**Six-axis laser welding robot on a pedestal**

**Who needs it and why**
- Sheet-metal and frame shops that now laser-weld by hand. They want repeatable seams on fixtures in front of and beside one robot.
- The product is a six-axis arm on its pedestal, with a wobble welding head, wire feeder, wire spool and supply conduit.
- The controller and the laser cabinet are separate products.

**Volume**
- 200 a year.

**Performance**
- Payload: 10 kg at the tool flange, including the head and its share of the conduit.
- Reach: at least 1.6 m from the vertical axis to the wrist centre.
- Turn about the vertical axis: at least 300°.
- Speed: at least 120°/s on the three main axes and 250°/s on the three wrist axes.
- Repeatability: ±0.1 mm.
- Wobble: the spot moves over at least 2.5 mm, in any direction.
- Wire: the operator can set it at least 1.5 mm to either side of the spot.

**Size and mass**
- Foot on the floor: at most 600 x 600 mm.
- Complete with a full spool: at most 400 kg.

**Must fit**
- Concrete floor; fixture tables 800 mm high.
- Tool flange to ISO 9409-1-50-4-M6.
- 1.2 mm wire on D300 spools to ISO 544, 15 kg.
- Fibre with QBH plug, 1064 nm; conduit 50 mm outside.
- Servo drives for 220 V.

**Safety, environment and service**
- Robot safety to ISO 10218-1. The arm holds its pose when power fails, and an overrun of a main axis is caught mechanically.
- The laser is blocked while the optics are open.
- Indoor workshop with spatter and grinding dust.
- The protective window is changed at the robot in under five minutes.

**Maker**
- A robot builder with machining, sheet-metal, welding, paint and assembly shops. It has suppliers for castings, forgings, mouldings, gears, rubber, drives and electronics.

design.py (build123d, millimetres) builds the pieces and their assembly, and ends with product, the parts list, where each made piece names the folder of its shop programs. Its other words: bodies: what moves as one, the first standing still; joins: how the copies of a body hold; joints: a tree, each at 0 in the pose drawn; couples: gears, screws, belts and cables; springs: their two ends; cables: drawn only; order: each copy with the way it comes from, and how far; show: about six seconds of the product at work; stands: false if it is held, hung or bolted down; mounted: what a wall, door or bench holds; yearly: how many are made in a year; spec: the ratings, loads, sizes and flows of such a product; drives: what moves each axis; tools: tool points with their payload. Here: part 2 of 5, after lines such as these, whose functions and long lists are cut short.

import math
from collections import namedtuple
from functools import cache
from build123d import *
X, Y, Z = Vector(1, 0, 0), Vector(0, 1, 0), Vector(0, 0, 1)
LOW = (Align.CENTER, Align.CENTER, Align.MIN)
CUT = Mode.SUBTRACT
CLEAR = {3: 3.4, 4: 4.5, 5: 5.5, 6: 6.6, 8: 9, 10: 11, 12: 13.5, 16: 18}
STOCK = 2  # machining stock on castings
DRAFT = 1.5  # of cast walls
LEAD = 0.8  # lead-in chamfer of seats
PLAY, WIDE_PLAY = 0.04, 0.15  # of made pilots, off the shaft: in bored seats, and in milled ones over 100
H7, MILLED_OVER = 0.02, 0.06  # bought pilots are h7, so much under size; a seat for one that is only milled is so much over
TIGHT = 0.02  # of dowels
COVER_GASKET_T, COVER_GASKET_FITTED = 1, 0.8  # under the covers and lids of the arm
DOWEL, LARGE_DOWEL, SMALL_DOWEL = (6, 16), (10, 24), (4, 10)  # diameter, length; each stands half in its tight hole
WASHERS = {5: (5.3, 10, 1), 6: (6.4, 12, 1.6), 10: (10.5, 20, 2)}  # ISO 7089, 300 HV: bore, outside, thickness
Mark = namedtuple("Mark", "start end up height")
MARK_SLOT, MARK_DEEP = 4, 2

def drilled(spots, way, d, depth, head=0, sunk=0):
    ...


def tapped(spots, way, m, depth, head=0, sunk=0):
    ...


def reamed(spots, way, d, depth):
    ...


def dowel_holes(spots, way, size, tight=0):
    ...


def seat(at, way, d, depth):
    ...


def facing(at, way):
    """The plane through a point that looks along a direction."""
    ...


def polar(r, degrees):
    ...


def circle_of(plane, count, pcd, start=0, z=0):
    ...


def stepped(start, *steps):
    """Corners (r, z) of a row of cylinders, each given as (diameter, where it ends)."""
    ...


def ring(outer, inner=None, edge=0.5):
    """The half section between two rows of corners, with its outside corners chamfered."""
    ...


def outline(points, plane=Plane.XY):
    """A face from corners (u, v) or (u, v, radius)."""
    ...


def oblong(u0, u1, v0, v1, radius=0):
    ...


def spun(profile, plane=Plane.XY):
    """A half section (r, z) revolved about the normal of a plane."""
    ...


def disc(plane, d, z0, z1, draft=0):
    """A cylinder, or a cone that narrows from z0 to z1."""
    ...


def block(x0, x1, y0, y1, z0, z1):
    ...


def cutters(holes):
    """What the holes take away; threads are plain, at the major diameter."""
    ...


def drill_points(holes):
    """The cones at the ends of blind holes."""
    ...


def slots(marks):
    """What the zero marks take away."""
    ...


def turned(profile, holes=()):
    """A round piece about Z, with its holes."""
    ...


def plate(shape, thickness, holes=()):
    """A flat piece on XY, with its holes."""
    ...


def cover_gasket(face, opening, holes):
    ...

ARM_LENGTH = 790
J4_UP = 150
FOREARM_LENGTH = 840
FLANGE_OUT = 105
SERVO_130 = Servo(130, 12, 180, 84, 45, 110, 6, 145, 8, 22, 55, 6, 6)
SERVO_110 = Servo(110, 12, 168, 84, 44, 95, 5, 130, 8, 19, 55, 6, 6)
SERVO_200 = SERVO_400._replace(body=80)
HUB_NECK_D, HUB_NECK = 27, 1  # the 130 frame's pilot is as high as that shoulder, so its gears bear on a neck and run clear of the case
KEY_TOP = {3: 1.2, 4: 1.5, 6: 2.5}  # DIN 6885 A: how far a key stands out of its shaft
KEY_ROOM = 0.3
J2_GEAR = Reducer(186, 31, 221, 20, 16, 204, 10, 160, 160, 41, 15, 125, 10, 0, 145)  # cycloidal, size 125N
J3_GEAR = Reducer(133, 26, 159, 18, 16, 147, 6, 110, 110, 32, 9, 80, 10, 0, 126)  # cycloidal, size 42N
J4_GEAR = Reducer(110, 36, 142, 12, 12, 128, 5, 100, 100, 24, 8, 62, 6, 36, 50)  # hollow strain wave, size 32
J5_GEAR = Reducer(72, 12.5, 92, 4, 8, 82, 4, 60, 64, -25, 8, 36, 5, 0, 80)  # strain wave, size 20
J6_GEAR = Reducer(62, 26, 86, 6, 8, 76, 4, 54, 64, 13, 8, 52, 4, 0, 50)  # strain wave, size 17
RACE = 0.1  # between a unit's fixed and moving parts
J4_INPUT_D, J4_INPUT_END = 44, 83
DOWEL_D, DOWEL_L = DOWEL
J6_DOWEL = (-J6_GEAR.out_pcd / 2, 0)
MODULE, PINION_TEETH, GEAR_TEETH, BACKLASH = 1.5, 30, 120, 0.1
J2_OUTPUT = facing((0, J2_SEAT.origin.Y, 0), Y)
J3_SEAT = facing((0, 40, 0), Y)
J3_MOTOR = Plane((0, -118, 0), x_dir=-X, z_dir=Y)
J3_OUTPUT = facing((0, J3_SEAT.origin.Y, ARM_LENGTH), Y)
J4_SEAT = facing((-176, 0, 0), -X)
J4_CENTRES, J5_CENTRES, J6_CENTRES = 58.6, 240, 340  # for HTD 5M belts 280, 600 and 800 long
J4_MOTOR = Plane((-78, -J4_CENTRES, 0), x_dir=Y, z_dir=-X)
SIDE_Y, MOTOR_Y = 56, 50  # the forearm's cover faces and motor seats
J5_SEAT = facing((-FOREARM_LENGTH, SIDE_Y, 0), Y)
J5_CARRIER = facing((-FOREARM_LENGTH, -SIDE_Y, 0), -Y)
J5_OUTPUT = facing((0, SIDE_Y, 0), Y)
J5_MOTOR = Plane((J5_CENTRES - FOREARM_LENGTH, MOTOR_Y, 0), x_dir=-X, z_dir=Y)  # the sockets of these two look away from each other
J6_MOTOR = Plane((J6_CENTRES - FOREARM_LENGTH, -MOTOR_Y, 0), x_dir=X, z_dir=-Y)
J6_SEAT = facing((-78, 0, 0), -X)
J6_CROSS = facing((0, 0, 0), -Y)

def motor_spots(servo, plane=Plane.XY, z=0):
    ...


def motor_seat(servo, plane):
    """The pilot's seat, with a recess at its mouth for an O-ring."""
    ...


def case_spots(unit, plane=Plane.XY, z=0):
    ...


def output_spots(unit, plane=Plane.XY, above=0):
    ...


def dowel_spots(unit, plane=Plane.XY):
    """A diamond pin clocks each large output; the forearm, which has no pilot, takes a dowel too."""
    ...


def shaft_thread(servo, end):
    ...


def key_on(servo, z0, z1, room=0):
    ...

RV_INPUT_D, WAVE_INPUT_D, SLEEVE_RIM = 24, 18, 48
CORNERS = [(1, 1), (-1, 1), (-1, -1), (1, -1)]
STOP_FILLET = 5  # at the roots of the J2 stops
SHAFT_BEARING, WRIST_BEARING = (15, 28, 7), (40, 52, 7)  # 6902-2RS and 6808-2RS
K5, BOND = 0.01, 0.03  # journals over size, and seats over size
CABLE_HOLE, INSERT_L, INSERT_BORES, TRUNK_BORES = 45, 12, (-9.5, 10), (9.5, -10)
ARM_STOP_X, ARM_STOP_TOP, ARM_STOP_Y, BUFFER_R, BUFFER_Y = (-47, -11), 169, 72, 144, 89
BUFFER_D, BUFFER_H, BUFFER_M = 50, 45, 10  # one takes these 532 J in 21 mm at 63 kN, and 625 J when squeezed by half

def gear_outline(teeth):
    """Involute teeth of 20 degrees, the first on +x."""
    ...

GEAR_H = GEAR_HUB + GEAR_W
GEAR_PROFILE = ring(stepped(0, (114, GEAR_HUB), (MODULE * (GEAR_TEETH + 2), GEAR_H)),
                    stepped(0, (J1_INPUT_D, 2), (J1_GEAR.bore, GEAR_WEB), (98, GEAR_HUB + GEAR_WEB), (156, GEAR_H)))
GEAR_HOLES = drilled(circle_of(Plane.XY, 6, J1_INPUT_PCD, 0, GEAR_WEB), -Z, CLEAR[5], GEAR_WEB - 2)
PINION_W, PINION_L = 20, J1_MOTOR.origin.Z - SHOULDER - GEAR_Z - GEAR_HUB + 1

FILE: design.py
PINION_PROFILE = ring(stepped(0, (HUB_NECK_D, HUB_NECK), (40, PINION_L - PINION_W), (MODULE * (PINION_TEETH + 2), PINION_L)),
                      stepped(0, (SERVO_130.shaft_d, PINION_L)))
# The stub is pressed into the pinion's end, which is its z = 0.
STUB_PILOT, STUB_SHOULDER = 11, 5
STUB_L = STUB_SHOULDER + SHAFT_BEARING[2] + 0.5
STUB_PROFILE = ring(stepped(-STUB_PILOT, (SERVO_130.shaft_d + TIGHT, 0), (27, 3), (18.5, STUB_SHOULDER), (SHAFT_BEARING[0] + K5, STUB_L)),
                    stepped(-STUB_PILOT, (CLEAR[SERVO_130.end_m], STUB_L)), 0.3)


def make_pinion_stub():
    return turned(STUB_PROFILE)


def make_centre_gear():
    with BuildPart() as gear:
        revolve(outline(GEAR_PROFILE, Plane.XZ), Axis.Z)
        extrude(gear_outline(GEAR_TEETH), GEAR_H, dir=Z, mode=Mode.INTERSECT)
        add(cutters(GEAR_HOLES), mode=CUT)
    return gear.part


def make_pinion():
    with BuildPart() as pinion:
        revolve(outline(PINION_PROFILE, Plane.XZ), Axis.Z)
        extrude(gear_outline(PINION_TEETH), PINION_L, dir=Z, mode=Mode.INTERSECT)
        add(key_on(SERVO_130, 0, PINION_L, KEY_ROOM), mode=CUT)
    return pinion.part


# ---------------------------------------------------------------- upper arm

HUB_R, HUB_UP, HEAD_R, WAIST_ARC = 120, 10, 78, 2200
ARM_WALL = 10
ARM_PARTING, ARM_FACE = 133, 68
ARM_INNER = [(-130, 121), (40, 121), (160, 120), (300, 110), (550, 86), (700, 75), (880, 72)]  # (z, y)
ARM_OUTER = [(-130, 168), (0, 195), (220, 213), (412, 210), (595, 190), (790, 163), (880, 153)]
WINDOW_D, WINDOWS = 60, (300, 555)
HUB_BOSS_R, HEAD_BOSS_R = 108, 66
ARM_ENDS = [(J2_GEAR, J2_OUTPUT, 24, 87), (J3_GEAR, J3_OUTPUT, 20, 52)]  # reducer, its place, grip of the bolts, radius of the recess
ARM_SEATS = [seat((0, ARM_FACE, plane.origin.Z), Y, unit.out_d + MILLED_OVER, plane.origin.Y + unit.out_z - ARM_FACE) for unit, plane, _, _ in ARM_ENDS]
ARM_HOLES = [drilled(output_spots(unit, plane, grip), -Y, CLEAR[unit.out_m], grip, WASHERS[unit.out_m][1] + 1, 3) for unit, plane, grip, _ in ARM_ENDS]
ARM_DOWELS = [h for unit, plane, _, _ in ARM_ENDS for h in reamed(dowel_spots(unit, plane), Y, DOWEL_D - TIGHT, 10)]
ARM_FLOORS = [plane.offset(unit.out_z + grip + STOCK) for unit, plane, grip, _ in ARM_ENDS]
# These threads also hold the casting on the mill. Their grease passes through the middle of each reducer's output, which is drawn shut
ARM_PLUGS = tapped([floor.origin for floor in ARM_FLOORS], -Y, 10, 24)
ARM_EARTH = tapped([ARM_FLOORS[0].origin + X * 32], -Y, 5, 12)
# The harness enters the arm through the wall of each recess, so that it only twists as J2 and J3 turn
ARM_ROOM_FROM = (118, 77)
# The J2 stop grows out of the hub. Behind it the wall is thicker, and a rib beside the harness ties it to the outer wall
ARM_STOP_PAD, ARM_RIB_X, ARM_RIB_TOP = [(100, 20), (138, 20), (138, 190), (120, 260), (100, 260)], (-46, -30), 200
ARM_FLANK_PAD = oblong(50, 90, ARM_LENGTH - 135, ARM_LENGTH, 6)  # each flank is thicker where a J3 buffer strikes it
ARM_CABLE_HOLES = (drilled([(0, 174, 76)], Z.rotate(Axis.X, 15), CABLE_HOLE, 52)
                   + drilled([(0, 141, ARM_LENGTH - 38)], (-Z).rotate(Axis.X, -25), CABLE_HOLE, 55))


def arm_plan(inset):
    """Two hubs joined by hollow arcs, on the parting plane."""
    a, b, span = HUB_R + WAIST_ARC, HEAD_R + WAIST_ARC, ARM_LENGTH - HUB_UP
    along = (a * a - b * b + span**2) / (2 * span)
    hub, centre, top = Vector(0, HUB_UP), Vector(math.sqrt(a * a - along * along), HUB_UP + along), Vector(0, ARM_LENGTH)
    low, high = hub + (centre - hub) * ((HUB_R - inset) / a), top + (centre - top) * ((HEAD_R - inset) / b)
    with BuildSketch(Plane.XZ.offset(-ARM_PARTING)) as plan:
        with BuildLine():
            for side in (1, -1):
                ThreePointArc((side * low.X, low.Y), (side * (centre.X - WAIST_ARC - inset), centre.Y), (side * high.X, high.Y))
            ThreePointArc(low, (0, HUB_UP + inset - HUB_R), (-low.X, low.Y))
            ThreePointArc(high, (0, ARM_LENGTH + HEAD_R - inset), (-high.X, high.Y))
        make_face()
    return plan.sketch


def arm_sweep(inset):
    """The arm between its curved inner and outer faces."""
    inner, outer = [(y + inset, z) for z, y in ARM_INNER], [(y - inset, z) for z, y in ARM_OUTER]
    with BuildPart() as arm:
        for way in (Y, -Y):
            extrude(arm_plan(inset), 95, dir=way, taper=DRAFT)
        with BuildSketch(Plane.YZ.offset(-150)):
            with BuildLine():
                Spline(inner)
                Spline(outer)
                Line(inner[0], outer[0])
                Line(inner[-1], outer[-1])
            make_face()
        extrude(amount=300, dir=X, mode=Mode.INTERSECT)
        for pick, radius in ((-1, 18 - inset), (0, 8))[:1 if inset else 2]:
            fillet(faces().filter_by(GeomType.EXTRUSION).sort_by(Axis.Y)[pick].edges(), radius)
    return arm.part


@cache
def arm_outside():
    with BuildPart() as arm:
        add(arm_sweep(0))
        add([disc(facing((0, 0, 0), Y), 2 * HUB_BOSS_R, 124, ARM_FACE - STOCK, DRAFT),
             disc(facing((0, 0, ARM_LENGTH), Y), 2 * HEAD_BOSS_R, 80, ARM_FACE - STOCK, DRAFT)])
        inner = Plane.XZ.offset(-126)
        extrude(outline(oblong(*ARM_STOP_X, HUB_BOSS_R - 20, ARM_STOP_TOP, 4), inner), inner.origin.Y - ARM_STOP_Y, taper=1)  # J2 stop
        fillet(edges(Select.NEW).filter_by(lambda e: e.bounding_box().min.Y > 115), STOP_FILLET)
        extrude(outline(oblong(24, 31, 153, 175, 2), inner), 11, taper=6)  # pointer
        with BuildSketch(Plane.XZ.offset(-90)):  # pad for the J3 zero mark
            with Locations((0, ARM_LENGTH)):
                Circle(143)
                Circle(106, mode=CUT)
            Polygon((0, ARM_LENGTH), (-62, ARM_LENGTH - 170), (62, ARM_LENGTH - 170), align=None, mode=Mode.INTERSECT)
        extrude(amount=24, taper=6)
        for unit, plane, grip, radius in ARM_ENDS:
            face, floor = unit.out_z, unit.out_z + grip + STOCK
            add(spun([(0, floor), (radius, floor, 2), (radius + 5, floor + 125), (0, floor + 125)], plane), mode=CUT)
            add(spun([(0, face - 12), (unit.out_d / 2 - STOCK, face - 12), (unit.out_d / 2 - 3, face - STOCK), (22, face - STOCK), (20, face + 6),
                      (0, face + 6)], plane), mode=CUT)
    return arm.part


@cache
def arm_room():
    with BuildPart() as room:
        add(arm_sweep(ARM_WALL))
        add([block(-150, 150, 0, 250, -150, 20), block(-150, 150, 0, 250, ARM_LENGTH - 20, 900)], mode=CUT)
        add([disc(facing((0, 0, z), Y), 2 * r, 0, 250) for z, r in zip((0, ARM_LENGTH), ARM_ROOM_FROM)], mode=CUT)
        extrude(outline(ARM_STOP_PAD, Plane.YZ), HUB_R, both=True, mode=CUT)
        extrude(outline(oblong(*ARM_RIB_X, 80, ARM_RIB_TOP, 6), Plane.XZ.offset(-ARM_PARTING)), 80, dir=Y, mode=CUT)
        for side in (1, -1):
            extrude(outline([(side * x, z, r) for x, z, r in ARM_FLANK_PAD], Plane.XZ), 250, dir=Y, mode=CUT)
        add([disc(facing((0, 0, z), Y), WINDOW_D, 135, 60, DRAFT / 2) for z in WINDOWS])
    return room.part


ARM_PAD_Y = 66
ARM_MARKS = [Mark(*[(0, ARM_FACE + MARK_DEEP, z) for z in (HUB_BOSS_R - 14, HUB_BOSS_R)], -Y, MARK_DEEP),
             Mark(*[(0, ARM_PAD_Y + MARK_DEEP, ARM_LENGTH - r) for r in (146, 104)], -Y, MARK_DEEP)]


def make_upper_arm():
    with BuildPart() as arm:
        add(arm_outside())
        add(arm_room(), mode=CUT)
        add([disc(facing((0, 0, z), Y), 2 * r + 2, 50, ARM_FACE) for z, r in ((0, HUB_BOSS_R), (ARM_LENGTH, HEAD_BOSS_R))], mode=CUT)
        add(cutters(ARM_SEATS), mode=CUT)
        add(cutters(ARM_HOLES[0] + ARM_HOLES[1] + ARM_DOWELS + ARM_PLUGS + ARM_EARTH + ARM_CABLE_HOLES), mode=CUT)
        add(slots(ARM_MARKS), mode=CUT)
    return arm.part


# ---------------------------------------------------------------- elbow

ELBOW_FRONT = -129
ELBOW_WALL, ELBOW_FLAT = 8, 62
# x, half width, bottom, top, radius of the lower and of the upper edges
ELBOW_ROWS = [(-140, 103, 36, 250, 10, 72), (-70, 106, 35, 257, 10, 80), (0, 107, 33, 260, 10, 86), (50, 105, 32, 252, 10, 86),
              (100, 99, 31, 227, 10, 82), (140, 90, 32, 186, 10, 72), (168, 78, 35, 132, 10, 54), (184, 62, 42, 84, 10, 22)]
BARREL_R, BARREL_FRONT, POCKET_R, POCKET_FLOOR = 102, -108, 90, -70
NECK_BORE, NECK_PCD = 146, 160
ELBOW_AXIS, J4_AXIS = facing((0, 0, 0), Y), facing((0, 0, J4_UP), -X)
PORT = facing((20, -113, J4_UP), -Y)
PORT_D, PORT_BORE, PORT_PCD, PORT_T = 72, 46, 59, 4
RIB_XS, RIB_HALF, RIB_TOP, RIB_BOLT_Y = (-68, -30), 11, 266, 46
HATCH_WAY = Vector(1, 0, 1).normalized()
HATCH = Plane(HATCH_WAY * 175, x_dir=(1, 0, -1), z_dir=HATCH_WAY)  # the rear cover's face
HATCH_OPENING = [(-150, -36, 20), (-80, -76, 60), (20, -72, 30), (52, -44, 20), (52, 38, 12), (-150, 38, 12)]
HATCH_SPOTS = [(-154, -56), (-84, -88), (12, -83), (63, 0), (12, 49), (-84, 49), (-163, 10)]
HATCH_FACE, HATCH_GRIP = HATCH.offset(-COVER_GASKET_FITTED), 8
HATCH_THREADS = tapped([HATCH_FACE.from_local_coords(p) for p in HATCH_SPOTS], -HATCH_WAY, 5, 10)
J3_CASE_THREADS = tapped(case_spots(J3_GEAR, J3_SEAT), -Y, J3_GEAR.m, 14)
J3_MOTOR_THREADS = tapped(motor_spots(SERVO_110, J3_MOTOR), Y, SERVO_110.m, 16)
NECK_THREADS = tapped(circle_of(J4_AXIS, 8, NECK_PCD, 22.5, -ELBOW_FRONT), X, 6, 14)
PORT_THREADS = tapped(circle_of(PORT, 8, PORT_PCD, 22.5), Y, 4, 9)
RIB_THREADS = tapped([(x, y, RIB_TOP) for x in RIB_XS for y in (-RIB_BOLT_Y, RIB_BOLT_Y)], -Z, 8, 16)
ELBOW_SEATS = {"J3 reducer": seat(J3_SEAT.origin, -Y, J3_GEAR.body_d, J3_GEAR.body + 4), "J3 motor": motor_seat(SERVO_110, J3_MOTOR),
               "neck": seat((ELBOW_FRONT, 0, J4_UP), X, NECK_BORE, 20)}
POCKET_PAD = (0, POCKET_FLOOR - 4, -74)
POCKET_THREADS = tapped([Vector(POCKET_PAD) + X * s for s in (-8, 8)], Y, 6, 8)
ELBOW_PLUG = tapped([(0, 0, -BARREL_R - 3)], Z, 10, 18)
# The harness comes in where the upper arm never passes; the leads of the J3 motor leave below
ELBOW_CABLE_HOLES = drilled([(-50, 107, 160)], -Y, CABLE_HOLE, 16) + drilled([(134, 10, 31)], Z, CABLE_HOLE, 16)
ELBOW_MARKS = [Mark(*[(0, J3_SEAT.origin.Y, -r) for r in (BARREL_R - 14, BARREL_R)], Y, MARK_DEEP + 1)]
# The upper arm swings up to a ledge on the elbow's far side at each end of J3's range, where its flank meets a buffer
LEDGE_CORNER, LEDGE_ENDS, LEDGE_DRAFT = (-52, 82), ((-160, 60), (70, 300)), 3  # (x, z)
J3_BUFFER_H, J3_BUFFER_STUD, J3_BUFFER_Y = 15, 12, 100
J3_BUFFER_ALONG = (50, 40)  # from the corner


def ledge_seat(end, along, side):
    """A buffer's place on a ledge; z runs into the metal."""
    corner, end = (Vector(x, ELBOW_FLAT, z) for x, z in (LEDGE_CORNER, end))
    run = (end - corner).normalized()
    rise = Y + Y.cross(run) * side * math.tan(math.radians(LEDGE_DRAFT))
    return Plane(corner + run * along + rise * (J3_BUFFER_Y - ELBOW_FLAT), x_dir=run, z_dir=rise.cross(run) * side)


J3_STOPS = [ledge_seat(*place) for place in zip(LEDGE_ENDS, J3_BUFFER_ALONG, (1, -1))]
J3_STOP_BOSS = [(0, -2), (BUFFER_D / 2 + 2, -2), (BUFFER_D / 2 + 2, 4), (7, 24), (0, 24)]
J3_BUFFER_THREADS = [h for stop in J3_STOPS for h in tapped([stop.origin], stop.z_dir, BUFFER_M, J3_BUFFER_STUD + 2)]


def crowned(x, half, z0, z1, r_low, r_top):
    """A section across X whose top and bottom fall away from the parting at y = 0."""
    fall = half * math.tan(math.radians(2))
    corners = [(0, z0), (half, z0 + fall, r_low), (half, z1 - fall, r_top), (0, z1), (-half, z1 - fall, r_top), (-half, z0 + fall, r_low)]
    return outline(corners, Plane.YZ.offset(x))


def arm_clearance(wall):
    """Where the upper arm sweeps past the elbow's far side."""
    (front, low), (rear, top) = LEDGE_ENDS
    corners = [(front, -120), (220, -120), (220, top), (rear - wall, top), (LEDGE_CORNER[0] - wall, LEDGE_CORNER[1] + wall), (front, low + wall)]
    return Solid.extrude_taper(outline([(x, -z) for x, z in corners], facing((0, ELBOW_FLAT - wall, 0), Y)), Y * 70, -LEDGE_DRAFT)


@cache
def elbow_dome(wall):
    """The elbow's upper body, or with a wall the room in it."""
    rows = []
    for k, (x, half, z0, z1, r_low, r_top) in enumerate(ELBOW_ROWS):
        before, after = ELBOW_ROWS[max(k - 1, 0)], ELBOW_ROWS[min(k + 1, len(ELBOW_ROWS) - 1)]
        lean = math.atan2(before[3] - after[3], after[0] - before[0])
        rows.append(crowned(x - wall * math.sin(lean) * (1 + (k == len(ELBOW_ROWS) - 1) * 0.2), half - wall, z0 + wall, z1 - wall * math.cos(lean),
                            r_low - wall / 2, r_top - wall))
    with BuildPart() as dome:
        loft(rows)
        add([spun(J3_STOP_BOSS, stop) for stop in J3_STOPS], mode=CUT if wall else Mode.ADD)
        add(arm_clearance(wall), mode=CUT)
    return dome.part


def beyond_hatch(offset):
    return HATCH * block(-300, 300, -200, 200, offset, 150)

@cache
def elbow_outside():
    """The elbow as cast, with the cover's place still filled: that is a core print."""
    with BuildPart() as elbow:
        add(elbow_dome(0))
        add(spun([(0, BARREL_FRONT), (BARREL_R - 3, BARREL_FRONT, 3), (BARREL_R, 0), (BARREL_R - 1.2, J3_SEAT.origin.Y + STOCK),
                  (0, J3_SEAT.origin.Y + STOCK)], ELBOW_AXIS))
        fillet(edges(Select.NEW).filter_by(lambda e: 40 < e.length < 100 and e.center().Z < 45), 12)
        add(disc(ELBOW_AXIS, 2 * BARREL_R - 32, J3_SEAT.origin.Y + STOCK, 110, -3), mode=CUT)
        add(disc(ELBOW_AXIS, 2 * POCKET_R - 2, POCKET_FLOOR, -120, -2), mode=CUT)
        extrude(outline(oblong(-58, 58, -58, 58, 9), Plane.XZ.offset(-POCKET_FLOOR - 2)), POCKET_FLOOR - J3_MOTOR.origin.Y + 2 + STOCK, taper=DRAFT)
        add(disc(PORT, PORT_D + 2, -16, STOCK, 2))
        extrude(outline(oblong(-62, -20, 98, 131, 3), Plane.XZ.offset(100)), 14, taper=4)  # zero-setting pad
        with BuildSketch(facing(POCKET_PAD, Y)):
            SlotOverall(32, 15)
        extrude(amount=6, taper=-3)
        for way in (Y, -Y):
            for x in RIB_XS:
                extrude(outline(oblong(x - RIB_HALF, x + RIB_HALF, 225, RIB_TOP + STOCK + 2), Plane.XZ), RIB_BOLT_Y + 12, dir=way, taper=DRAFT)
        add(disc(facing(ELBOW_PLUG[0].at, Z), 30, 0, 8))
    return elbow.part


@cache
def elbow_room():
    reducer_y = J3_SEAT.origin.Y
    with BuildPart() as room:
        add(elbow_dome(ELBOW_WALL))
        add([beyond_hatch(-14), block(-200, ELBOW_FRONT + 18, -150, 150, 0, 300), disc(ELBOW_AXIS, 2 * BARREL_R - 4, -150, 150),
             block(-83, -15, -150, 150, 244, 300),
             disc(PORT, PORT_D + 2, -18, 0), *[disc(facing(h.at, h.way), CABLE_HOLE + 16, -5, h.depth) for h in ELBOW_CABLE_HOLES]], mode=CUT)
        extrude(outline(HATCH_OPENING, HATCH.offset(STOCK)), -20)
        add([beyond_hatch(STOCK), block(-200, ELBOW_FRONT - STOCK, -150, 150, 0, 300), disc(J4_AXIS, NECK_BORE - 2 * STOCK, 105, 135),
             disc(PORT, PORT_BORE, -24, STOCK)])
        add(spun(ring(stepped(J3_MOTOR.origin.Y - STOCK, (80, POCKET_FLOOR + 12), (2 * POCKET_R, reducer_y - J3_GEAR.body - 2),
                              (J3_GEAR.body_d - 2 * STOCK, reducer_y + STOCK)), edge=0), ELBOW_AXIS))
    return room.part


def make_elbow():
    with BuildPart() as elbow:
        add(elbow_outside())
        add(elbow_room(), mode=CUT)
        add([beyond_hatch(-COVER_GASKET_FITTED), block(-200, ELBOW_FRONT, -150, 150, 0, 300), block(-100, 30, -70, 70, RIB_TOP, 300)], mode=CUT)
        add([disc(J3_SEAT, J3_GEAR.flange_d + 7, 0, 40), disc(J3_MOTOR, 160, -5, 0), disc(PORT, PORT_D + 4, 0, 5)], mode=CUT)
        add(cutters(ELBOW_SEATS.values()), mode=CUT)
        add(cutters(HATCH_THREADS + J3_CASE_THREADS + J3_MOTOR_THREADS + NECK_THREADS + PORT_THREADS + RIB_THREADS + POCKET_THREADS + ELBOW_PLUG
                    + ELBOW_CABLE_HOLES + J3_BUFFER_THREADS), mode=CUT)
        add(slots(ELBOW_MARKS), mode=CUT)
    return elbow.part


HATCH_HOLES = drilled([(*p, HATCH_GRIP) for p in HATCH_SPOTS], -Z, CLEAR[5], HATCH_GRIP, 10, 60)


@cache
def elbow_cover_outside():
    """The rear cover as cast, on its own face."""
    with BuildPart() as cover:
        add(HATCH.to_local_coords(elbow_dome(0)))
        split(bisect_by=Plane.XY.offset(-STOCK))
        split(bisect_by=Plane((0, ELBOW_FLAT - 0.2, 0), z_dir=(0, -1, -0.04)))
    return cover.part


@cache
def elbow_cover_room():
    with BuildPart() as room:
        add(HATCH.to_local_coords(elbow_dome(6)))
        extrude(outline(HATCH_OPENING, Plane.XY.offset(-STOCK)), 90, mode=Mode.INTERSECT)
    return room.part


@cache
def make_elbow_cover():
    with BuildPart() as cover:
        add(elbow_cover_outside())
        add(elbow_cover_room(), mode=CUT)
        split(bisect_by=Plane.XY)
        add(cutters(HATCH_HOLES), mode=CUT)
    return cover.part


def make_elbow_gasket():
    with BuildPart() as gasket:
        extrude(make_elbow_cover().faces().sort_by(Axis.Z)[0], COVER_GASKET_T, dir=Z)
    return gasket.part


PORT_HOLES = drilled(circle_of(Plane.XY, 8, PORT_PCD, 22.5, PORT_T), -Z, CLEAR[4], PORT_T)


def make_port_lid():
    with BuildPart() as lid:
        Cylinder(PORT_D / 2, PORT_T, align=LOW)
        add(cutters(PORT_HOLES), mode=CUT)
    return lid.part


def make_port_gasket():
    return turned(ring(stepped(0, (PORT_D, COVER_GASKET_T)), stepped(0, (PORT_BORE, COVER_GASKET_T)), 0), PORT_HOLES)


# ---------------------------------------------------------------- J4 unit; the neck's z runs forward from the elbow's face

NECK_R, NECK_L, NECK_SPIGOT, NECK_HOLE = 88, 70, 4, 52
NECK = facing((ELBOW_FRONT, 0, 0), -X)
NECK_SEAT_Z = ELBOW_FRONT - J4_SEAT.origin.X
NECK_FLOOR = NECK_SEAT_Z - J4_GEAR.body - 1
NECK_INSIDE = stepped(-NECK_SPIGOT, (NECK_HOLE, NECK_FLOOR), (J4_GEAR.body_d, NECK_SEAT_Z), (J4_GEAR.flange_d + 2, NECK_L))
NECK_PROFILE = ring(stepped(-NECK_SPIGOT, (NECK_BORE - WIDE_PLAY, 0), (2 * NECK_R + 30, NECK_L)), NECK_INSIDE, LEAD)
NECK_GRIP = 38
NECK_HOLES = drilled(circle_of(Plane.XY, 8, NECK_PCD, 22.5, NECK_GRIP), -Z, CLEAR[6], NECK_GRIP, 11, NECK_L - NECK_GRIP)
J4_CASE_THREADS = tapped(case_spots(J4_GEAR, z=NECK_SEAT_Z), -Z, J4_GEAR.m, 11)
PILLAR_SPOTS = [(u, v) for u in (-24, 4) for v in (-48, 48)]
PILLAR_THREADS = tapped([(*p, -NECK_SPIGOT) for p in PILLAR_SPOTS], Z, 5, 10)
# The J4 reducer is sealed and greased for life, so these plugs only close the cored room round it
NECK_PLUGS = [h for side in (1, -1) for h in tapped([(0, side * (NECK_R - 3), 21)], Y * -side, 10, 19, 20, 6)]
NECK_RELIEF = [(0, NECK_FLOOR + STOCK), (70, NECK_FLOOR + STOCK, 4), (70, 30, 4), (0, 30)]
MARK_W, MARK_L, MARK_H, MARK_RUN = 24, 18, 5, 12  # pads across the seam, and the length of the zero mark in each
NECK_MARKS = [Mark(*[(-NECK_R - MARK_H - out, 0, NECK_L - MARK_RUN) for out in (-2, 2)], Z, MARK_RUN)]


@cache
def neck_outside():
    front = NECK_L + STOCK
    with BuildPart() as neck:
        add(disc(Plane.XY, 2 * NECK_R, front, -NECK_SPIGOT - STOCK, 1.05))
        extrude(outline(oblong(-NECK_R - MARK_H, -NECK_R + 5, -MARK_W / 2, MARK_W / 2, 3), Plane.XY.offset(front)), MARK_L, dir=-Z, taper=3)
        extrude(outline(oblong(-NECK_R - 14, -NECK_R + 5, -17, 17, 3), Plane.XY.offset(front).rotated((0, 0, -38))), 46, dir=-Z, taper=3)
    return neck.part


def make_neck():
    with BuildPart() as neck:
        add(neck_outside())
        revolve(outline(NECK_PROFILE, Plane.XZ), Axis.Z, mode=Mode.INTERSECT)
        revolve(outline(NECK_RELIEF, Plane.XZ), Axis.Z, mode=CUT)
        add(cutters(NECK_HOLES + J4_CASE_THREADS + PILLAR_THREADS + NECK_PLUGS) + slots(NECK_MARKS), mode=CUT)
    return neck.part


MOTOR_PLATE_T = 5
PILLAR_L = J4_MOTOR.origin.X - MOTOR_PLATE_T - ELBOW_FRONT - NECK_SPIGOT
PILLAR_PROFILE = ring(stepped(0, (12, PILLAR_L)), stepped(0, (CLEAR[5], PILLAR_L)))
MOTOR_PLATE_THREADS = tapped(motor_spots(SERVO_200, z=MOTOR_PLATE_T), -Z, SERVO_200.m, MOTOR_PLATE_T + 2)
J4_PLATE_SHAPE = [(-32, -33, 4), (14, -33, 6), (22, -57, 4), (74, -57, 4), (74, -24, 4), (36, -24, 12), (36, 24, 12), (74, 24, 4), (74, 57, 4), (22, 57, 4),
                  (14, 33, 6), (-32, 33, 4)]
J4_PLATE_SLOTS = [(u + J4_CENTRES, v) for u, v in PILLAR_SPOTS]
WRIST_PLATE_SHAPE = oblong(-36, 36, -46, 46, 6)
WRIST_PLATE_SLOTS = [(a * 14, b * 39.5) for a, b in CORNERS]
BELT_TRAVEL = 5


def motor_plate(shape, slots, m):
    """A plate that slides in its slots to tension a belt."""
    with BuildPart() as piece:
        with BuildSketch():
            add(outline(shape))
            Circle(SERVO_200.pilot / 2 + 0.15, mode=CUT)
            with Locations(slots):
                SlotOverall(CLEAR[m] + BELT_TRAVEL, CLEAR[m], mode=CUT)
        extrude(amount=MOTOR_PLATE_T)
        add(cutters(MOTOR_PLATE_THREADS), mode=CUT)
    return piece.part


def make_j4_motor_plate():
    return motor_plate(J4_PLATE_SHAPE, J4_PLATE_SLOTS, 5)


def make_wrist_motor_plate():
    return motor_plate(WRIST_PLATE_SHAPE, WRIST_PLATE_SLOTS, 4)


def make_pillar():
    return turned(PILLAR_PROFILE)


SLEEVE_L = J4_GEAR.out_z + J4_INPUT_END + 3
SLEEVE_PROFILE = ring(stepped(-SLEEVE_L, (J4_GEAR.bore - 2, -3), (SLEEVE_RIM, 0)), stepped(-SLEEVE_L, (J4_GEAR.bore - 8, 0)))


def make_cable_sleeve():
    return turned(SLEEVE_PROFILE)


# Stock HTD 5M pulleys and belts
BELT_PITCH, BELT_W, BELT_BACK, GROOVE_W, GROOVE_DEPTH = 5, 9, 1.7, 3.3, 2.2
SMALL_TEETH, LARGE_TEETH, TEETH_W, RIM_T, PULLEY_L = 24, 40, 11, 1.5, 20
BELT_Z = PULLEY_L - (TEETH_W + BELT_W) / 2
J4_FLAT = J4_INPUT_D / 2 - 1


def pulley_d(teeth):
    return round(teeth * BELT_PITCH / math.pi - 1.14, 2)


def pulley_profile(teeth, hub, bore):
    return ring(stepped(0, (hub, PULLEY_L - TEETH_W - RIM_T), (pulley_d(teeth) + 5, PULLEY_L - TEETH_W), (pulley_d(teeth), PULLEY_L)),
                stepped(0, (bore, PULLEY_L)), 0.3)


SMALL_PROFILE = pulley_profile(SMALL_TEETH, 18.5, SERVO_200.shaft_d)
LARGE_PROFILE = pulley_profile(LARGE_TEETH, 58, J4_INPUT_D)
LARGE_SET = [h for side in (1, -1) for h in tapped([(side * 29, 0, 3.7)], X * -side, 4, 9)]
DISC_D = 42
DISC_HOLE = drilled([(0, 0, RIM_T)], -Z, CLEAR[4], RIM_T)


def pulley(profile, teeth):
    with BuildPart() as piece:
        revolve(outline(profile, Plane.XZ), Axis.Z)
        with BuildSketch(Plane.XY.offset(PULLEY_L)):
            with PolarLocations(pulley_d(teeth) / 2 - GROOVE_DEPTH + 4, teeth):
                SlotOverall(8, GROOVE_W)
            with PolarLocations(pulley_d(teeth) / 2, teeth):  # the groove's flared mouth
                Polygon((-0.8, -1.5), (0.5, -2.4), (0.5, 2.4), (-0.8, 1.5), align=None)
        extrude(amount=-TEETH_W, mode=CUT)
    return piece.part


def make_small_pulley():
    with BuildPart() as piece:
        add(pulley(SMALL_PROFILE, SMALL_TEETH))
        add(key_on(SERVO_200, 0, PULLEY_L, KEY_ROOM), mode=CUT)
    return piece.part


def make_large_pulley():
    with BuildPart() as piece:
        add(pulley(LARGE_PROFILE, LARGE_TEETH))
        add(cutters(LARGE_SET), mode=CUT)
    return piece.part


def make_pulley_disc():
    with BuildPart() as piece:
        Cylinder(DISC_D / 2, RIM_T, align=LOW)
        add(cutters(DISC_HOLE), mode=CUT)
    return piece.part


def make_belt(centres, teeth):
    """From a small pulley at the origin to one of so many teeth on +x."""
    r0, r1 = pulley_d(SMALL_TEETH) / 2 + 0.02, pulley_d(teeth) / 2 + 0.02
    lean = math.degrees(math.asin((r1 - r0) / centres))

    def loop(grow):
        a, b = Vector(polar(r0 + grow, 90 + lean)), Vector(centres, 0) + Vector(polar(r1 + grow, 90 + lean))
        return Face(Wire([Edge.make_line(a, b), Edge.make_three_point_arc(b, (centres + r1 + grow, 0), (b.X, -b.Y)),
                          Edge.make_line((b.X, -b.Y), (a.X, -a.Y)), Edge.make_three_point_arc((a.X, -a.Y), (-r0 - grow, 0), a)]))

    start, run = Vector(polar(r0, 90 + lean)), Vector(polar(1, lean))
    spots = [start + run * s for s in range(13, round(centres * run.X) - 14, BELT_PITCH)]
    with BuildPart() as belt:
        with BuildSketch():
            add(loop(BELT_BACK))
            add(loop(0), mode=CUT)
            with Locations([(p.X, side * (p.Y - 0.5)) for p in spots for side in (1, -1)]):
                Circle(1.45)
        extrude(amount=BELT_W, dir=Z)
    return belt.part


# ---------------------------------------------------------------- forearm

ROOT_X = -200
ROOT_WALL, ROOT_GRIP, FORE_WALL = 14, 18, 8
ROOT_LINE = [(ROOT_X + STOCK, 87), (-245, 86), (-295, 79), (-345, 66), (-385, 55)]  # (x, radius)
CROWN, SIDE_R, SKIRT_Y, FLAT_R, FLAT_Y = 66, 63, 60, 32, 86
SEAM_X, THROAT_X, FORK_Y, BAY_Y = -450, -722, 45, 38
WRIST_AXIS = facing((-FOREARM_LENGTH, 0, 0), Y)
THROAT = facing((THROAT_X, 0, 0), X)
END_CAP = (80, 10)  # closes the core's hole, through which a straight driver reaches the root's screws
BAY = (-641, -461)  # the motors' seats
COVER_R, COVER_PITCH, COVER_GRIP = 56, 95, 4
COVER_SPOTS = [(-FOREARM_LENGTH + k * COVER_PITCH, side * COVER_R) for k in range(5) for side in (1, -1)] + [(-FOREARM_LENGTH - COVER_R, 0)]
COVER_END_SPOT = (SEAM_X - 6, 0)
COVER_THREADS = [h for side in (1, -1) for h in tapped([(x, side * SIDE_Y, z) for x, z in COVER_SPOTS + [COVER_END_SPOT]], Y * -side, 4, 7.5)]
TINE_THREADS = [h for plane in (J5_SEAT, J5_CARRIER) for h in tapped(case_spots(J5_GEAR, plane), -plane.z_dir, J5_GEAR.m, SIDE_Y - FORK_Y + 2)]
PLATE_THREADS = [h for plane in (J5_MOTOR, J6_MOTOR) for h in tapped([plane.from_local_coords(p) for p in WRIST_PLATE_SLOTS], -plane.z_dir, 4, 8)]
TINE_SEATS = [seat(plane.origin, -plane.z_dir, J5_GEAR.body_d, SIDE_Y - FORK_Y + 1) for plane in (J5_SEAT, J5_CARRIER)]
ROOT_HOLES = drilled(output_spots(J4_GEAR, J4_SEAT), -X, CLEAR[J4_GEAR.out_m], ROOT_GRIP)
# A hatch in the far side stands right over the root's screws. Their seat is milled through it, and they are placed, torqued and checked
# through it, so that forearm and wrist come off as one
ROOT_HATCH = Plane((-268, FLAT_Y, 0), x_dir=X, z_dir=Y)
ROOT_LID, ROOT_OPENING, ROOT_LID_T = oblong(-66, 66, -56, 56, 10), oblong(-52, 52, -45, 45, 8), 4
ROOT_LID_SPOTS = [(u, v) for u in (-57, 0, 57) for v in (-50.5, 50.5)] + [(-59, 0), (59, 0)]
ROOT_LID_THREADS = tapped([ROOT_HATCH.from_local_coords(p) for p in ROOT_LID_SPOTS], -Y, 4, 10)
ROOT_LID_HOLES = drilled([(*p, ROOT_LID_T) for p in ROOT_LID_SPOTS], -Z, CLEAR[4], ROOT_LID_T)
ROOT_PAD, ROOT_PAD_H = oblong(-68, 67.5, -58, 58, 12), 50
ROOT_BOSS = oblong(-35.5, 35.5, -35.5, 35.5, 22)
ROOT_DOWELS = reamed(dowel_spots(J4_GEAR, J4_SEAT), -X, DOWEL_D - TIGHT, 10)
LID_Z, LID_T, LID_X, LID_HALF = 70, 5, (-512, -322), 33
LID_SHAPE, LID_OPENING = oblong(*LID_X, -LID_HALF, LID_HALF, 8), oblong(LID_X[0] + 18, LID_X[1] - 18, -19, 19, 12)
LID_SPOTS = [(x, y) for x in range(-502, -331, 34) for y in (-26, 26)]
LID_THREADS = tapped([(*p, LID_Z) for p in LID_SPOTS], -Z, 4, 8)
# Under the lid a rubber-lined clip to DIN 3016-1 grips the five leads from J4, so that their twist ends before the plugs
LEAD_CLIP_BORE, LEAD_CLIP_D, LEAD_CLIP_W, LEAD_CLIP_T, LEAD_CLIP_BOLT = 15, 20, 12, 1.6, 16
LEAD_CLIP = Plane((-362, 6, -34), x_dir=Y, z_dir=X)
LEAD_CLIP_THREAD = tapped([LEAD_CLIP.from_local_coords((-LEAD_CLIP_BOLT, -LEAD_CLIP_D / 2))], -Z, 5, 12)
LABEL_SEATS = drilled([(x, 0, CROWN) for x in (-604, -668)], -Z, 50, 3)
SIDE_DOT_Z, ROOT_DOT_X, COVER_DOT_X = 15, -370, -774
SIDE_THREADS = [h for side in (1, -1) for h in tapped([(ROOT_DOT_X, side * FLAT_Y, z) for z in (-SIDE_DOT_Z, SIDE_DOT_Z)], Y * -side, 5, 10)]
FOREARM_MARKS = [Mark(*[(x, 3 - NECK_R - MARK_H, 0) for x in (ROOT_X - MARK_RUN + MARK_SLOT / 2, ROOT_X + 1)], -Y, 3),
                 Mark(*[(-FOREARM_LENGTH, y, SIDE_R - MARK_DEEP) for y in (4 - SIDE_Y, 1 - FORK_Y)], Z, MARK_DEEP + 2)]


def facets(inset):
    """The forearm's flat sides and their bevels, as a section square to X."""
    slope = (SIDE_R - FLAT_R) / (FLAT_Y - SKIRT_Y)
    y, z = FLAT_Y - inset, FLAT_R - 0.36 * inset
    return outline([(y, -z), (y, z), (0, z + slope * y), (-y, z), (-y, -z), (0, -z - slope * y)], Plane.YZ.offset(ROOT_X + 10))


def beam_side(inset):
    """(z, y) corners of half the beam's section; top and bottom fall away from the parting."""
    fall = (CROWN - SIDE_R) * FLAT_Y / SKIRT_Y
    return [(CROWN - inset - fall, -FLAT_Y - 1), (CROWN - inset, 0), (CROWN - inset - fall, FLAT_Y + 1)]


def forearm_body(inset, x0, x1):
    with BuildPart() as body:
        with BuildSketch():
            with BuildLine():
                line = Spline([(x, r - inset) for x, r in ROOT_LINE])
                Polyline(line @ 1, (ROOT_LINE[-1][0], 0), (ROOT_LINE[0][0], 0), line @ 0)
            make_face()
        revolve(axis=Axis.X)
        side = beam_side(inset)
        extrude(outline([(y, z) for z, y in side] + [(y, -z) for z, y in side[::-1]], Plane.YZ.offset(x0)), -262 - x0)
        extrude(facets(inset), -FOREARM_LENGTH, mode=Mode.INTERSECT)
        add(block(x1, 0, -100, 100, -100, 100), mode=CUT)
    return body.part


@cache
def forearm_outside():
    """The forearm as cast, with its fork still filled: that is a core print."""
    with BuildPart() as forearm:
        add(forearm_body(0, -FOREARM_LENGTH, ROOT_X + STOCK))
        revolve(outline([(-FOREARM_LENGTH, -FLAT_Y - 1)] + [(-FOREARM_LENGTH + z, y) for z, y in beam_side(0)] + [(-FOREARM_LENGTH, FLAT_Y + 1)]),
                Axis(WRIST_AXIS.origin, Y))
        for side in (1, -1):
            step = [(-1000, SIDE_Y + STOCK), (SEAM_X - STOCK, SIDE_Y + STOCK), (SEAM_X - 0.8, 100), (-1000, 100)]
            extrude(outline([(x, side * y) for x, y in step]), 100, both=True, mode=CUT)
            extrude(outline(oblong(LID_X[0] - 2, LID_X[1] + 2, 50, LID_Z + STOCK + 1), Plane.XZ), LID_HALF + 1, dir=Y * side, taper=DRAFT)
        extrude(outline([(ROOT_X + STOCK, -MARK_W / 2), (ROOT_X + STOCK, MARK_W / 2), (ROOT_X - MARK_L, MARK_W / 2, 10), (ROOT_X - MARK_L, -MARK_W / 2, 10)],
                        Plane.XZ.offset(80)), NECK_R + MARK_H - 80)
        extrude(outline(ROOT_PAD, ROOT_HATCH.offset(-ROOT_PAD_H)), ROOT_PAD_H + STOCK, taper=DRAFT)
    return forearm.part


@cache
def forearm_room():
    with BuildPart() as room:
        add(forearm_body(FORE_WALL, SEAM_X + 12, ROOT_X - ROOT_WALL))
        extrude(outline(oblong(-BAY_Y, BAY_Y, -55, 55, 8), Plane.YZ.offset(THROAT_X + 10)), SEAM_X - THROAT_X + 10)
        extrude(outline(oblong(BAY[0] + 5, BAY[1] - 5, -34, 34, 6), Plane.XZ), SIDE_Y + STOCK, both=True)
        extrude(outline(LID_OPENING, Plane.XY.offset(45)), 40)
        extrude(outline(ROOT_OPENING, ROOT_HATCH.offset(STOCK)), -ROOT_PAD_H)
        extrude(outline(ROOT_BOSS, Plane.YZ.offset(ROOT_X)), -ROOT_GRIP - STOCK, mode=CUT)
        add(disc(facing(LEAD_CLIP_THREAD[0].at, -Z), 18, 0, 18, -5), mode=CUT)
        add([disc(J4_SEAT, 36, 0, 50), disc(THROAT, END_CAP[0], -15, END_CAP[1]),
             disc(WRIST_AXIS, J5_GEAR.body_d - 2 * STOCK, -SIDE_Y - STOCK, SIDE_Y + STOCK)])
        extrude(outline([(-920, -FORK_Y), (THROAT_X, -FORK_Y, 14), (THROAT_X, FORK_Y, 14), (-920, FORK_Y)]), 80, both=True)
    return room.part


def make_forearm():
    with BuildPart() as forearm:
        add(forearm_outside())
        add(forearm_room(), mode=CUT)
        add([block(ROOT_X, 0, -100, 100, -100, 100), block(LID_X[0] - 10, LID_X[1] + 4, -40, 40, LID_Z, 100)], mode=CUT)
        add([block(-1000, SEAM_X, y0, y1, -100, 100) for y0, y1 in ((SIDE_Y, 100), (-100, -SIDE_Y))], mode=CUT)
        for side in (1, -1):
            extrude(outline(oblong(*BAY, -47, 47, 6), Plane.XZ.offset(side * MOTOR_Y)), 10, dir=Y * -side, mode=CUT)
        extrude(outline(oblong(-37, 37, -37, 37), Plane.YZ.offset(ROOT_X - ROOT_GRIP)), -2 * STOCK, mode=CUT)
        extrude(outline(ROOT_PAD, ROOT_HATCH), STOCK, mode=CUT)
        add(cutters(TINE_SEATS + ROOT_LID_THREADS), mode=CUT)
        add(cutters(COVER_THREADS + TINE_THREADS + PLATE_THREADS + ROOT_HOLES + ROOT_DOWELS + LID_THREADS + LABEL_SEATS + SIDE_THREADS
                    + LEAD_CLIP_THREAD), mode=CUT)
        add(slots(FOREARM_MARKS), mode=CUT)
    return forearm.part


# The side covers lie on z = 0, with the wrist's axis at the origin.
COVER_L, COVER_H, COVER_T = FOREARM_LENGTH + SEAM_X - 1, FLAT_Y - SIDE_Y, 3.5
COVER_HOLES = [h for spots, head, sunk in ((COVER_SPOTS, 8, 14), ([COVER_END_SPOT], 11, COVER_H - COVER_GRIP))
               for h in drilled([(x + FOREARM_LENGTH, z, COVER_GRIP) for x, z in spots], -Z, CLEAR[4], COVER_GRIP, head, sunk)]
COVER_ROOM_R, COVER_ROOM_L = 48.5, COVER_L - 13
COVER_DOTS = tapped([(COVER_DOT_X + FOREARM_LENGTH, z, COVER_H) for z in (-SIDE_DOT_Z, SIDE_DOT_Z)], -Z, 5, COVER_T + 2)


def cover_form(side, length):
    """A half section (r, z) swept round the nose and along the cover; its rear end has draft from the joint face."""
    with BuildPart() as form:
        revolve(outline([(0, side[0][1]), *side, (0, side[-1][1])], Plane.YZ), Axis.Z, 180)
        extrude(outline(side + [(-r, z) for r, z in side[::-1]], Plane.YZ), length + 1)
        for lean in (-0.03, 0.03):
            split(bisect_by=Plane((length, 0, -STOCK), z_dir=(-1, 0, lean)))
    return form.part


@cache
def forearm_cover_outside():
    return cover_form([(SIDE_R + 0.2, -STOCK), (SIDE_R, SKIRT_Y - SIDE_Y), (FLAT_R, COVER_H)], COVER_L)


@cache
def forearm_cover_room():
    """With its core print, below the joint face."""
    return cover_form([(48, -14), (COVER_ROOM_R, -STOCK), (48, 10), (29, COVER_H - COVER_T)], COVER_ROOM_L)


def make_forearm_cover():
    with BuildPart() as cover:
        add(forearm_cover_outside())
        add(forearm_cover_room(), mode=CUT)
        split(bisect_by=Plane.XY.offset(COVER_GASKET_FITTED))
        add(cutters(COVER_HOLES + COVER_DOTS), mode=CUT)
    return cover.part


def cover_plan(radius, length):
    with BuildSketch() as plan:
        Circle(radius)
        add(outline(oblong(0, length, -radius, radius)))
    return plan.sketch


def make_forearm_gasket():
    return cover_gasket(cover_plan(SIDE_R - 1, COVER_L), cover_plan(COVER_ROOM_R, COVER_ROOM_L), COVER_HOLES)


def make_end_cap():
    d, width = END_CAP
    ribs = [p for z in (1, 5) for p in ((d / 2 - 1, z), (d / 2 + 1.4, z + 1), (d / 2 - 1, z + 3.5))]
    return turned([(0, 0), (d / 2 - 1, 0), *ribs, (d / 2 - 1, width), (d / 2 - 5, width), (d / 2 - 5, 3), (0, 3)])


def make_lead_clip():
    """The leads run through it along z."""
    radius = LEAD_CLIP_D / 2
    with BuildPart() as clip:
        with BuildSketch():
            Circle(radius)
            add(outline(oblong(-LEAD_CLIP_BOLT - LEAD_CLIP_W / 2, 0, -radius, LEAD_CLIP_T - radius)))
            Circle(LEAD_CLIP_BORE / 2, mode=CUT)
        extrude(amount=LEAD_CLIP_W / 2, both=True)
        add(cutters(drilled([(-LEAD_CLIP_BOLT, -radius, 0)], Y, CLEAR[5], LEAD_CLIP_T)), mode=CUT)
    return clip.part


IO_X = -472
IO_THREADS = tapped([(IO_X + u, 0, LID_T) for u in (-16, 16)], -Z, 4, LID_T + 2)
LID_HOLES = drilled([(*p, LID_T) for p in LID_SPOTS], -Z, CLEAR[4], LID_T) + drilled([(IO_X, 0, LID_T)], -Z, 14, LID_T)


def make_forearm_lid():
    return plate(LID_SHAPE, LID_T, LID_HOLES + IO_THREADS)


def make_lid_gasket():
    return cover_gasket(outline(LID_SHAPE), outline(LID_OPENING), LID_HOLES)


def make_root_lid():
    return plate(ROOT_LID, ROOT_LID_T, ROOT_LID_HOLES)


def make_root_gasket():
    return cover_gasket(outline(ROOT_LID), outline(ROOT_OPENING), ROOT_LID_HOLES)


def make_io_socket():
    return plate(oblong(-22, 22, -12, 12, 4), 12, drilled([(h.at.X - IO_X, 0, 5) for h in IO_THREADS], -Z, CLEAR[4], 5, 8, 7))


# ---------------------------------------------------------------- wrist; the J6 axis runs along -x

WRIST_R, WRIST_HALF, WRIST_ROOM, WRIST_NECK_R, NOSE_R, NOSE_X = 56, 42, 50, 41, 48, J6_SEAT.origin.X
WRIST_WALL, TRUNNION_Y, TRUNNION_RIM, TRUNNION_RIM_T = 8, 36, 70, 6
J5_FACE_Y = SIDE_Y + J5_GEAR.out_z
WRIST_SEATS = {"J5": seat((0, WRIST_HALF, 0), -Y, J5_GEAR.out_d, WRIST_HALF - J5_FACE_Y),
               "rim": seat((0, -WRIST_HALF, 0), Y, TRUNNION_RIM + 1, WRIST_HALF - TRUNNION_Y),
               "trunnion": seat((0, -TRUNNION_Y, 0), Y, WRIST_ROOM, TRUNNION_Y + J5_FACE_Y - WRIST_WALL),
               "J6": seat(J6_SEAT.origin, X, J6_GEAR.body_d, J6_GEAR.body + 1)}
WRIST_HOLES = drilled(output_spots(J5_GEAR, J5_OUTPUT), -Y, CLEAR[J5_GEAR.out_m], WRIST_WALL)
TRUNNION_THREADS = tapped(circle_of(J6_CROSS, 4, 60, 45, TRUNNION_Y), Y, 4, 8)
J6_CASE_THREADS = tapped(case_spots(J6_GEAR, J6_SEAT), X, J6_GEAR.m, 11)
WRIST_THREADS = [h for a in (105, 120) for h in tapped([(-50, *polar(WRIST_NECK_R, a))], -Vector(0, *polar(1, a)), 4, 6)]  # for a cable clip
WRIST_PAD_HALF, WRIST_PAD_Y, WRIST_FLAT = 9, -30, WRIST_R - 2  # the pad of the J5 zero mark is what a milled flat leaves of a cast rib
WRIST_FLAT_SHAPE = oblong(-24, 24, WRIST_PAD_Y, 4)
WRIST_GREASE = tapped([(0, -12, WRIST_FLAT)], -Z, 6, 12) + tapped([(0, -12, -WRIST_R)], Z, 6, 12)  # grease goes in at one and out at the other
WRIST_MARKS = [Mark(*[(0, y, SIDE_R - MARK_DEEP) for y in (-WRIST_HALF - 1, WRIST_PAD_Y + 1)], Z, MARK_DEEP + 1),
               Mark(*[(x, 0, NOSE_R - MARK_DEEP) for x in (NOSE_X - 1, NOSE_X + 18)], Z, MARK_DEEP + 1)]


@cache
def wrist_outside():
    side = WRIST_HALF + STOCK
    with BuildPart() as wrist:
        add(spun([(0, -side), (WRIST_R - 1.2, -side), (WRIST_R, 0), (WRIST_R - 1.2, side), (0, side)], facing((0, 0, 0), Y)))
        add(spun([(0, 20), (WRIST_NECK_R, 20), (WRIST_NECK_R, 56), (NOSE_R, 64), (NOSE_R, -NOSE_X + STOCK), (0, -NOSE_X + STOCK)], facing((0, 0, 0), -X)))
        add([block(-100, 0, y0, y1, -60, 60) for y0, y1 in ((side, 60), (-60, -side))], mode=CUT)
        extrude(outline(oblong(-WRIST_PAD_HALF, WRIST_PAD_HALF, WRIST_R - 6, SIDE_R + 1, 3), Plane.XZ), side, taper=DRAFT)
    return wrist.part


@cache
def wrist_room():
    side = WRIST_HALF + STOCK
    bore, floor, belly = WRIST_ROOM / 2 - STOCK, J5_FACE_Y - WRIST_WALL - STOCK, WRIST_R - 10
    across = [(bore, -side), (bore, -24), (belly, -24, 6), (belly, floor, 6)] + stepped(floor, (20, J5_FACE_Y + STOCK), (J5_GEAR.out_d - 2 * STOCK, side))
    along = stepped(0, (40, -NOSE_X - J6_GEAR.body + 1), (J6_GEAR.body_d - 2 * STOCK, -NOSE_X + STOCK))
    return [spun([(0, -side), *across, (0, side)], facing((0, 0, 0), Y)), spun(ring(along, edge=0), facing((0, 0, 0), -X))]

def make_wrist():
    with BuildPart() as wrist:
        add(wrist_outside())
        add(wrist_room(), mode=CUT)
        add(block(NOSE_X, 100, -WRIST_HALF, WRIST_HALF, -100, 100), mode=Mode.INTERSECT)
        extrude(outline(WRIST_FLAT_SHAPE, Plane.XY.offset(WRIST_FLAT)), 12, mode=CUT)
        add(cutters(WRIST_SEATS.values()), mode=CUT)
        add(cutters(WRIST_HOLES + TRUNNION_THREADS + J6_CASE_THREADS + WRIST_GREASE + WRIST_THREADS) + slots(WRIST_MARKS), mode=CUT)
    return wrist.part


# The trunnion, its bearings and the J6 cross shaft are measured from the wrist's centre along -y.
# Inner rings and the spacer are pressed on, and the pulley clamps the shaft's rings through the spacer; outer rings slide in with retaining compound.
WRIST_SEAL = (18, 28, 7)  # it runs on the spacer and keeps the gears' grease off the belt
TRUNNION_RING, TRUNNION_GROOVE = (47.5, 1.5), (47.7, 31.5, 2)  # bore and cord; floor, start and width
INNER_BEARING_Z, OUTER_BEARING_Z = 28, SIDE_Y - 7
# Each spiral mitre gear is keyed, and an end screw draws it against a shim on its shaft's shoulder; the shims are picked to set the mesh.
MITRE_TEETH, MITRE_SPIRAL, MITRE_BORE, MITRE_HUB = 20, 35, 10, 22
MITRE_FRONT, MITRE_TIP, MITRE_BACK = 11.5, 12, 26  # the gear's front, the shaft's end and the gear's back, from the apex
MITRE_SHIM, MITRE_WASHER = (10, 16, 0.5), (4.3, 12, 1)  # DIN 988 and ISO 7093: bore, outside, thickness
MITRE_LEAD = 165  # a gear turns as its teeth enter those of the other, like a screw of this lead
MITRE_SEAT = MITRE_BACK + MITRE_SHIM[2]
MITRE_KEY = (3, 10)  # width, length
MITRE_KEY_TOP = MITRE_BORE / 2 + KEY_TOP[MITRE_KEY[0]]
MITRE_KEY_SEAT = Plane((MITRE_KEY_TOP - MITRE_KEY[0], 0, (MITRE_TIP + MITRE_BACK) / 2), x_dir=Z, z_dir=X)
TRUNNION_END = SIDE_Y + 1.5
TRUNNION_PROFILE = ring(stepped(INNER_BEARING_Z, (WRIST_ROOM - PLAY, TRUNNION_Y), (TRUNNION_RIM, WRIST_HALF), (43, OUTER_BEARING_Z),
                                (WRIST_BEARING[0] + K5, TRUNNION_END)),
                        stepped(INNER_BEARING_Z, (SHAFT_BEARING[1] + BOND, SIDE_Y), (25, TRUNNION_END)))
SPACER_Z = INNER_BEARING_Z + SHAFT_BEARING[2]
BEARING_SPACER_PROFILE = ring(stepped(SPACER_Z, (WRIST_SEAL[0], OUTER_BEARING_Z)), stepped(SPACER_Z, (SHAFT_BEARING[0], OUTER_BEARING_Z)), 0.3)
TRUNNION_HOLES = drilled(circle_of(Plane.XY, 4, 60, 45, WRIST_HALF), -Z, CLEAR[4], TRUNNION_RIM_T)
CARRIER_PROFILE = ring(stepped(-9, (J5_GEAR.body_d - PLAY, 0), (J5_GEAR.flange_d, J5_GEAR.flange)),
                       stepped(-9, (WRIST_BEARING[1] + BOND, 0.5), (49, J5_GEAR.flange)))
CARRIER_HOLES = drilled(case_spots(J5_GEAR, z=J5_GEAR.flange), -Z, CLEAR[J5_GEAR.m], J5_GEAR.flange)
SHAFT_END = SIDE_Y + PULLEY_L - 1
SHAFT_PROFILE = ring(stepped(MITRE_TIP, (MITRE_BORE - 0.02, MITRE_SEAT), (18.5, INNER_BEARING_Z), (SHAFT_BEARING[0] + K5, SIDE_Y - 0.5),
                             (SERVO_200.shaft_d - 0.02, SHAFT_END)), edge=0.3)
SHAFT_THREAD = shaft_thread(SERVO_200, SHAFT_END)
KEY_L, KEY_Z = 8, SIDE_Y + 6
KEY_FLOOR = SERVO_200.shaft_d / 2 + KEY_TOP[SERVO_200.key] - SERVO_200.key
KEY_SEAT = Plane((KEY_FLOOR, 0, KEY_Z), x_dir=Z, z_dir=X)


def make_trunnion():
    floor, start, width = TRUNNION_GROOVE
    with BuildPart() as trunnion:
        add(turned(TRUNNION_PROFILE, TRUNNION_HOLES))
        revolve(outline(oblong(floor / 2, WRIST_ROOM / 2, start, start + width), Plane.XZ), Axis.Z, mode=CUT)
    return trunnion.part


def make_bearing_spacer():
    return turned(BEARING_SPACER_PROFILE)


def make_bearing_carrier():
    return turned(CARRIER_PROFILE, CARRIER_HOLES)


def make_key(width, length):
    with BuildPart() as key:
        with BuildSketch():
            SlotOverall(length, width)
        extrude(amount=width)
    return key.part


def mitre_thread(apex=0):
    return tapped([(0, 0, apex + MITRE_TIP)], Z, 4, 10)


def make_cross_shaft():
    with BuildPart() as shaft:
        revolve(outline(SHAFT_PROFILE, Plane.XZ), Axis.Z)
        add([KEY_SEAT * make_key(SERVO_200.key, KEY_L), MITRE_KEY_SEAT * make_key(*MITRE_KEY), *cutters(SHAFT_THREAD + mitre_thread())], mode=CUT)
    return shaft.part


def make_bearing_ring(size, outer):
    bore, outside, width = size
    race = bore + 0.32 * (outside - bore) + RACE * outer
    half = width / 5 + RACE * outer
    track = stepped(0, (race, width / 2 - half), (race + 2, width / 2 + half), (race, width))
    return turned(ring(stepped(0, (outside, width)), track, 0.3) if outer else ring(track, stepped(0, (bore, width)), 0.3))


def make_mitre_gear(hand):
    """Module 1.5, 20 teeth, of the right (1) or the left (-1) hand, with the apex of its pitch cone at the origin."""
    radius, small = MODULE * MITRE_TEETH / 2, 0.7
    back = Plane((radius, 0, radius), x_dir=(1, 0, -1), z_dir=(1, 0, 1))
    flank = [(-1.5 * MODULE, 1.42), (-0.5 * MODULE, 1.28), (0, 1.06), (0.5 * MODULE, 0.76), (0.95 * MODULE, 0.42)]
    corners = [back.from_local_coords(p) for p in flank + [(h, -w) for h, w in flank[::-1]]]
    twist = hand * math.degrees(math.tan(math.radians(MITRE_SPIRAL)) * math.sqrt(2))
    tooth = Solid.make_loft([Wire.make_polygon([(p * f).rotate(Axis.Z, twist * math.log(f)) for p in corners]) for f in (1, 0.9, 0.8, small)])
    root = back.from_local_coords((-1.25 * MODULE, 0))
    with BuildPart() as gear:
        revolve(outline([(MITRE_BORE / 2, MITRE_FRONT), (root.X * MITRE_FRONT / root.Z, MITRE_FRONT), (root.X, root.Z), (root.X - 1.5, root.Z + 1),
                         (MITRE_HUB / 2, root.Z + 1), (MITRE_HUB / 2, MITRE_BACK), (MITRE_BORE / 2, MITRE_BACK)], Plane.XZ), Axis.Z)
        with PolarLocations(0, MITRE_TEETH):
            add(tooth)
        add(block(0, MITRE_KEY_TOP + 0.2, -MITRE_KEY[0] / 2, MITRE_KEY[0] / 2, 0, MITRE_BACK), mode=CUT)
    return gear.part


# Tool flange to ISO 9409-1-50-4-M6; its face is z = 0.
TOOL_D, TOOL_PCD, TOOL_PILOT, TOOL_L, TOOL_BOSS, TOOL_BOSS_H = 78, 50, 31.5, 16, 63, 4
TOOL_BACK = FLANGE_OUT + NOSE_X - J6_GEAR.out_z
TOOL_PROFILE = ring(stepped(-TOOL_L, (TOOL_D, -TOOL_BOSS_H), (TOOL_BOSS, 0)),
                    stepped(-TOOL_L, (J6_GEAR.out_d, -TOOL_BACK), (20, -6), (TOOL_PILOT, 0)), LEAD)
TOOL_GRIP = 9
TOOL_HOLES = drilled(circle_of(Plane.XY, J6_GEAR.out_bolts, J6_GEAR.out_pcd, 22.5, TOOL_GRIP - TOOL_BACK), -Z, CLEAR[4], TOOL_GRIP, 8, TOOL_BACK - TOOL_GRIP)
TOOL_THREADS = tapped(circle_of(Plane.XY, 4, TOOL_PCD, 45), -Z, 6, TOOL_BACK + 2)
TOOL_DOWEL = reamed([(TOOL_PCD / 2, 0, 0)], -Z, DOWEL_D, DOWEL_L / 2)
FLANGE_DOWEL = dowel_holes([(*J6_DOWEL, -TOOL_BACK)], Z, SMALL_DOWEL, TIGHT)
SPANNER_HOLES = [h for a in range(15, 360, 30) for h in drilled([(*polar(TOOL_D / 2, a), -TOOL_L / 2)], -Vector(polar(1, a)), 5, 4)]
FLANGE_MARKS = [Mark(*[(0, -TOOL_D / 2 - out, -TOOL_L / 2) for out in (-1, 2)], -Z, TOOL_L / 2)]


def make_tool_flange():
    with BuildPart() as flange:
        add(turned(TOOL_PROFILE, TOOL_HOLES + TOOL_THREADS + TOOL_DOWEL + FLANGE_DOWEL + SPANNER_HOLES))
        add(slots(FLANGE_MARKS) + drill_points(SPANNER_HOLES), mode=CUT)
    return flange.part


# ---------------------------------------------------------------- welding head; z runs up the beam from the nozzle's tip

ADAPTER_T, BRACKET_T, BRACKET_HALF = 22, 36, 30
